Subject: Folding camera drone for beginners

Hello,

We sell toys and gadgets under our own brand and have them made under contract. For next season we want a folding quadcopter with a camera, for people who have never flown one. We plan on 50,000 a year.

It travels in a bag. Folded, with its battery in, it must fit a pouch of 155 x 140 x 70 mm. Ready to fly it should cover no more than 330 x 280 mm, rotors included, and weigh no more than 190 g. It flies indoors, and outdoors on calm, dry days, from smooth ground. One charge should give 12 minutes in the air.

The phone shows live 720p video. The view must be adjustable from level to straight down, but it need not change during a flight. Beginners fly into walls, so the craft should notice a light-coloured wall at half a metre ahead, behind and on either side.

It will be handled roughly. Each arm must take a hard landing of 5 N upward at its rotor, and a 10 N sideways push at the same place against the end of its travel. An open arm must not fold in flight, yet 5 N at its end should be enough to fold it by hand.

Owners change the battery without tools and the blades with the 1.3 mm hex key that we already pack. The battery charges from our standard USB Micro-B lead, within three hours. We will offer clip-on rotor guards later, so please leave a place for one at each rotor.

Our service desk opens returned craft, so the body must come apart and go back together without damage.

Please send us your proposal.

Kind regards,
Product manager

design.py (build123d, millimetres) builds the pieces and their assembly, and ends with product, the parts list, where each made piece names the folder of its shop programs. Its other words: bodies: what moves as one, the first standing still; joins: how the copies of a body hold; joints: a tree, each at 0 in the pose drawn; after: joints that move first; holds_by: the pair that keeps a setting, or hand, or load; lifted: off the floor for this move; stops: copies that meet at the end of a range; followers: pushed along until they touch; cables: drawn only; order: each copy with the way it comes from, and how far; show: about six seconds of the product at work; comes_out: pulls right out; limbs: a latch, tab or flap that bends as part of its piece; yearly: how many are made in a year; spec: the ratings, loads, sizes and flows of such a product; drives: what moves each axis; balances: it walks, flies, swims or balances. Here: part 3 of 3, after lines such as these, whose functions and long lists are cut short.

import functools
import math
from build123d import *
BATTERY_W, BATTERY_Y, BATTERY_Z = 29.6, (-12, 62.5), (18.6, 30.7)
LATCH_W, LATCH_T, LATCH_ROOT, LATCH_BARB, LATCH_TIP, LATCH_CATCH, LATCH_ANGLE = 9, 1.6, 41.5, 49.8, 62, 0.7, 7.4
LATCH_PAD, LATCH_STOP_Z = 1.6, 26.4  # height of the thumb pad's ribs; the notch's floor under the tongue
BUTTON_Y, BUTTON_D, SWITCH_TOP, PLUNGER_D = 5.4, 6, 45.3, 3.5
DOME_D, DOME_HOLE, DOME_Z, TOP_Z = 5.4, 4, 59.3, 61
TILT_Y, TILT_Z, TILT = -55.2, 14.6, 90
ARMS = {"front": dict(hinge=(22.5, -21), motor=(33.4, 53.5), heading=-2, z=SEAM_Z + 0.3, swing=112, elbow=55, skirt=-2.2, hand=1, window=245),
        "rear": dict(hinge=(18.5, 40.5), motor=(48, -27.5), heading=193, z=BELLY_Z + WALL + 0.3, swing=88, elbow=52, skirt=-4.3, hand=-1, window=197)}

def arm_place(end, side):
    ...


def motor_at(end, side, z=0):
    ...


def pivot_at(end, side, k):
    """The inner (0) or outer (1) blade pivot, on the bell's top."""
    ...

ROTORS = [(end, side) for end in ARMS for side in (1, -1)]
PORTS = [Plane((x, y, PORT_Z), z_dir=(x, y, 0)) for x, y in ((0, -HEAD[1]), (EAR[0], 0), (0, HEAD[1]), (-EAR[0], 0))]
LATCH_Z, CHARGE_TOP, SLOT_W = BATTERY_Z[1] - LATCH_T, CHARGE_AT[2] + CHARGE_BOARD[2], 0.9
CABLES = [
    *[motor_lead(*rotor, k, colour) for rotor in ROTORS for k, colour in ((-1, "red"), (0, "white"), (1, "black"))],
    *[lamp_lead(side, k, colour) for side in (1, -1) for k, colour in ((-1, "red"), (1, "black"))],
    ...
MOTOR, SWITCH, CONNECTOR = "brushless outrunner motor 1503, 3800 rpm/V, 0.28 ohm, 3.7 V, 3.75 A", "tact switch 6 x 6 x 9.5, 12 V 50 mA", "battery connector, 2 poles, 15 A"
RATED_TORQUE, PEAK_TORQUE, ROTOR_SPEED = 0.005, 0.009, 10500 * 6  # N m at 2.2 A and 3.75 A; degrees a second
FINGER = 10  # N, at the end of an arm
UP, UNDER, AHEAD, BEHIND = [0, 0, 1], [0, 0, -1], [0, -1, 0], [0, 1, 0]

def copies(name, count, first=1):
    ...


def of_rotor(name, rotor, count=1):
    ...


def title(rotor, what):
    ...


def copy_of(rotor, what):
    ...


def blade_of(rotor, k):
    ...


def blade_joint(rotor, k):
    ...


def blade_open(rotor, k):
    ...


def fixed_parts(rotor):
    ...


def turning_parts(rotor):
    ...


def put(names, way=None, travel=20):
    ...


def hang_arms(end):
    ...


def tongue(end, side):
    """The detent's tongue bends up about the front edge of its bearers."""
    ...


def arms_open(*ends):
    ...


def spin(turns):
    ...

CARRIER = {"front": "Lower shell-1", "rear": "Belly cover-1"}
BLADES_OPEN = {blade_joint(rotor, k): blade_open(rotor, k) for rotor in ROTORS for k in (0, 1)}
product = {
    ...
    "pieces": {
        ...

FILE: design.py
        "Cell": {"bought": "lithium polymer pouch cell 852652, 3.7 V 1200 mAh 15 C, with protection circuit and thermistor", "material": "aluminium", "finish": "aluminium", "grams": 25},
        "Battery plug": {"bought": CONNECTOR + ", board plug", "material": "PA6", "finish": "black plastic", "grams": 0.8},
        "Battery socket": {"bought": CONNECTOR + ", socket", "material": "PA6", "finish": "black plastic", "grams": 0.6},
        "Switch case": {"bought": SWITCH, "material": "PA6", "finish": "black plastic", "grams": 0.25},
        "Switch plunger": {"bought": SWITCH, "material": "PA6", "finish": "black plastic", "grams": 0.1}},
    "bodies": {
        "body": ["Lower shell-1"],
        "camera": ["Camera front-1", "Camera back-1", "Camera face-1", "Camera module-1", *copies("Camera screw", 2), *copies("Friction ring", 2)],
        "battery": ["Battery case-1", "Battery lid-1", "Battery socket-1", "Cell-1", "Charge board-1"],
        "button": ["Switch plunger-1", "Power button-1"],
        **{title(rotor, "arm"): [copy_of(rotor, "arm"), copy_of(rotor, "cover"), *of_rotor("Cover screw", rotor, 2), *of_rotor("Pod screw", rotor, 2), *of_rotor("Motor screw", rotor, 3), *fixed_parts(rotor)] for rotor in ROTORS},
        **{title(rotor, "rotor"): [*turning_parts(rotor), *of_rotor("Blade screw", rotor, 2)] for rotor in ROTORS},
        **{blade_joint(rotor, k): [blade_of(rotor, k)] for rotor in ROTORS for k in (0, 1)}},
    "joins": [
        *[[name, "Turret cap-1", "glue"] for name in ["Turret dome-1", *copies("Turret window", 4)]],
        *[[name, "Camera front-1", "glue"] for name in ("Camera face-1", "Camera module-1")],
        *[[name, "Yoke back-1", "glue"] for name in copies("Cheek cap", 2)],
        *[[name, "Lower shell-1", "glue"] for name in copies("Lamp board", 2)],
        ["Cell-1", "Battery case-1", "glue"],  # the cell lies on double-sided tape
        ["Battery lid-1", "Battery case-1", "weld"],  # ultrasonic, on a bead that melts away
        ["Power button-1", "Switch plunger-1", "rests"],
        ["Switch case-1", "Flight board-1", "solder"],
        ["Battery plug-1", "Flight board-1", "solder"]],
    "joints": [
        # the tongue (12 N/mm) presses an open arm on its stop and takes out its play; with a friction of 0.3 the arm starts to yield
        # at 65 mN m, seven times the motor's peak, and clicks out at 240 to 300 mN m, which is 3.2 to 4 N at the motor
        *[{"name": title((end, side), "arm"), "type": "hinge", "on": "body", "moves": title((end, side), "arm"), "at": list(arm_place(end, side).position), "axis": [0, 0, -side * ARMS[end]["hand"]],
           "range": [0, ARMS[end]["swing"]], "lifted": True, "holds_by": [title((end, side), "tongue"), CARRIER[end]], **({"after": arms_open("front")} if end == "rear" else {})} for end, side in ROTORS],
        *[{"name": title(rotor, "rotor"), "type": "hinge", "on": title(rotor, "arm"), "moves": title(rotor, "rotor"), "at": list(motor_at(*rotor)), "axis": UP,
           "after": {**arms_open("front", "rear"), **BLADES_OPEN}} for rotor in ROTORS],
        # spin pulls a blade straight; it swings freely to either side until it meets its partner, taken as equally far
        *[{"name": blade_joint(rotor, k), "type": "hinge", "on": title(rotor, "rotor"), "moves": blade_joint(rotor, k), "at": list(pivot_at(*rotor, k)), "axis": UP,
           "range": sorted([0, 2 * blade_open(rotor, k)]), "holds_by": "load", "after": arms_open("front", "rear")} for rotor in ROTORS for k in (0, 1)],
        {"name": "camera tilt", "type": "hinge", "on": "body", "moves": "camera", "at": [0, TILT_Y, TILT_Z], "axis": [1, 0, 0], "range": [0, TILT], "holds_by": ["Friction ring-1", "Yoke back-1"]},
        {"name": "battery", "type": "slide", "on": "body", "moves": "battery", "at": [0, BATTERY_Y[1], BATTERY_Z[0]], "axis": BEHIND, "range": [0, 70], "comes_out": True,
         "after": {"latch": LATCH_ANGLE}, "holds_by": ["latch", "Tray-1"]},
        {"name": "power button", "type": "slide", "on": "body", "moves": "button", "at": [0, BUTTON_Y, SWITCH_TOP], "axis": UNDER, "range": [0, 0.25], "holds_by": ["Switch plunger-1", "Switch case-1"]}],
    "limbs": [{"name": "latch", "of": "Battery lid-1", "box": [[-LATCH_W / 2 - 0.5, LATCH_ROOT + 0.5, LATCH_Z - 0.5], [LATCH_W / 2 + 0.5, LATCH_TIP + 1, BATTERY_Z[1] + LATCH_PAD + 0.5]],
               "at": [0, LATCH_ROOT + 0.5, LATCH_Z + LATCH_T / 2], "axis": [-1, 0, 0], "range": [0, LATCH_ANGLE]}, *[tongue(*rotor) for rotor in ROTORS]],
    "followers": [{"joint": title(rotor, "tongue"), "between": [title(rotor, "tongue"), CARRIER[rotor[0]]], "toward": -1} for rotor in ROTORS],
    "stops": [
        *[{"joint": title(rotor, "arm"), "at": angle, "between": [copy_of(rotor, "arm"), CARRIER[rotor[0]]]} for rotor in ROTORS for angle in (0, ARMS[rotor[0]]["swing"])],
        {"joint": "camera tilt", "at": 0, "between": ["Camera front-1", "Yoke back-1"]},
        {"joint": "camera tilt", "at": TILT, "between": ["Camera back-1", "Yoke back-1"]},
        {"joint": "battery", "at": 0, "between": ["Battery socket-1", "Battery plug-1"]}],
    "drives": [{"joint": title(rotor, "rotor"), "by": [*of_rotor("Motor stator", rotor), *of_rotor("Motor bell", rotor)], "rated": RATED_TORQUE, "peak": PEAK_TORQUE, "speed": ROTOR_SPEED, "brake": False} for rotor in ROTORS],
    "cables": CABLES,
    "order": [
        put("Lower shell-1"),
        {"group": "gimbal", "steps": [
            put("Yoke back-1"),
            {"group": "camera", "steps": [put("Camera front-1"), put("Camera module-1", BEHIND), put("Camera face-1", AHEAD), put("Camera back-1", BEHIND), put(copies("Camera screw", 2), BEHIND),
                                          put("Friction ring-1", [1, 0, 0]), put("Friction ring-2", [-1, 0, 0])]},
            put("@camera", AHEAD, 30), put("Yoke front-1", AHEAD, 30), put(copies("Cheek screw", 2), AHEAD), put("Cheek cap-1", [1, 0, 0]), put("Cheek cap-2", [-1, 0, 0])]},
        put("@gimbal", UNDER, 30), put(copies("Yoke screw", 2), UNDER, 30), put(copies("Yoke anchor screw", 2), UP),
        *hang_arms("front"), put(copies("Front hinge screw", 2), UP),
        # the belly stays upright, its arms on their pins; their leads are drawn up the ducts while the bay is still open
        {"group": "belly", "steps": [put("Belly cover-1"), put("Video board-1", UP), put(copies("Video board screw", 2), UP), *hang_arms("rear")]},
        put("@belly", UNDER, 40), put(copies("Rear hinge screw", 2), UP, 35), put(copies("Belly screw", 4), UNDER),
        put("Tray-1", UP), put(copies("Tray screw", 4), UP),
        {"group": "flight board", "steps": [put("Flight board-1"), put("Battery plug-1", UNDER), put(["Switch case-1", "Switch plunger-1"], UP), put("Power button-1", UP)]},
        put("@flight board", UP), put(copies("Flight board screw", 4), UP),
        put(copies("Lamp board", 2), UP), put("Light bar-1", UP), put(copies("Light bar screw", 2), UP),
        {"group": "top", "steps": [
            put("Upper shell-1"),
            {"group": "turret", "steps": [put("Turret cap-1"), put("Turret dome-1", UP), *[put(f"Turret window-{k + 1}", list(port.z_dir)) for k, port in enumerate(PORTS)],
                                          put("Turret board-1", UNDER), put("Turret base-1", UNDER), put(copies("Turret screw", 2), UNDER)]},
            put("@turret", UP), put(copies("Neck screw", 2), UNDER)]},
        put("@top", UP, 40), put(copies("Shell screw", 6), UNDER, 35),
        *[put([blade_of((end, side), k) for end in ARMS], [side, 0, 0], 35) for side in (1, -1) for k in (0, 1)],
        put(copies("Blade screw", 8), UP, 40),
        {"group": "battery", "steps": [put("Battery case-1"), put("Cell-1", UP), put("Battery socket-1", UP), put("Charge board-1", UP), put("Battery lid-1", UP)]},
        put("@battery", BEHIND, 80)],
    "show": [
        {"move": arms_open("front"), "seconds": 1},
        {"move": arms_open("rear"), "seconds": 1},
        {"move": {"camera tilt": 60}, "seconds": 0.8},
        {"move": {"camera tilt": 15}, "seconds": 0.6},
        {"move": BLADES_OPEN, "light": True, "seconds": 0.6},
        {"move": spin(8), "seconds": 2.2, "steady": True}],
    "spec": {"grams": 164, "size": [None, None, TOP_Z], "volts": 3.7, "watts": 22, "run_hours": 0.2,
             "loads": [*[{"joint": title((end, 1), "arm"), "newtons": FINGER} for end in ARMS],
                       *[{"on": copy_of((end, 1), "arm"), "newtons": FINGER / 2, "way": UP, "at": list(motor_at(end, 1))} for end in ARMS]]}}
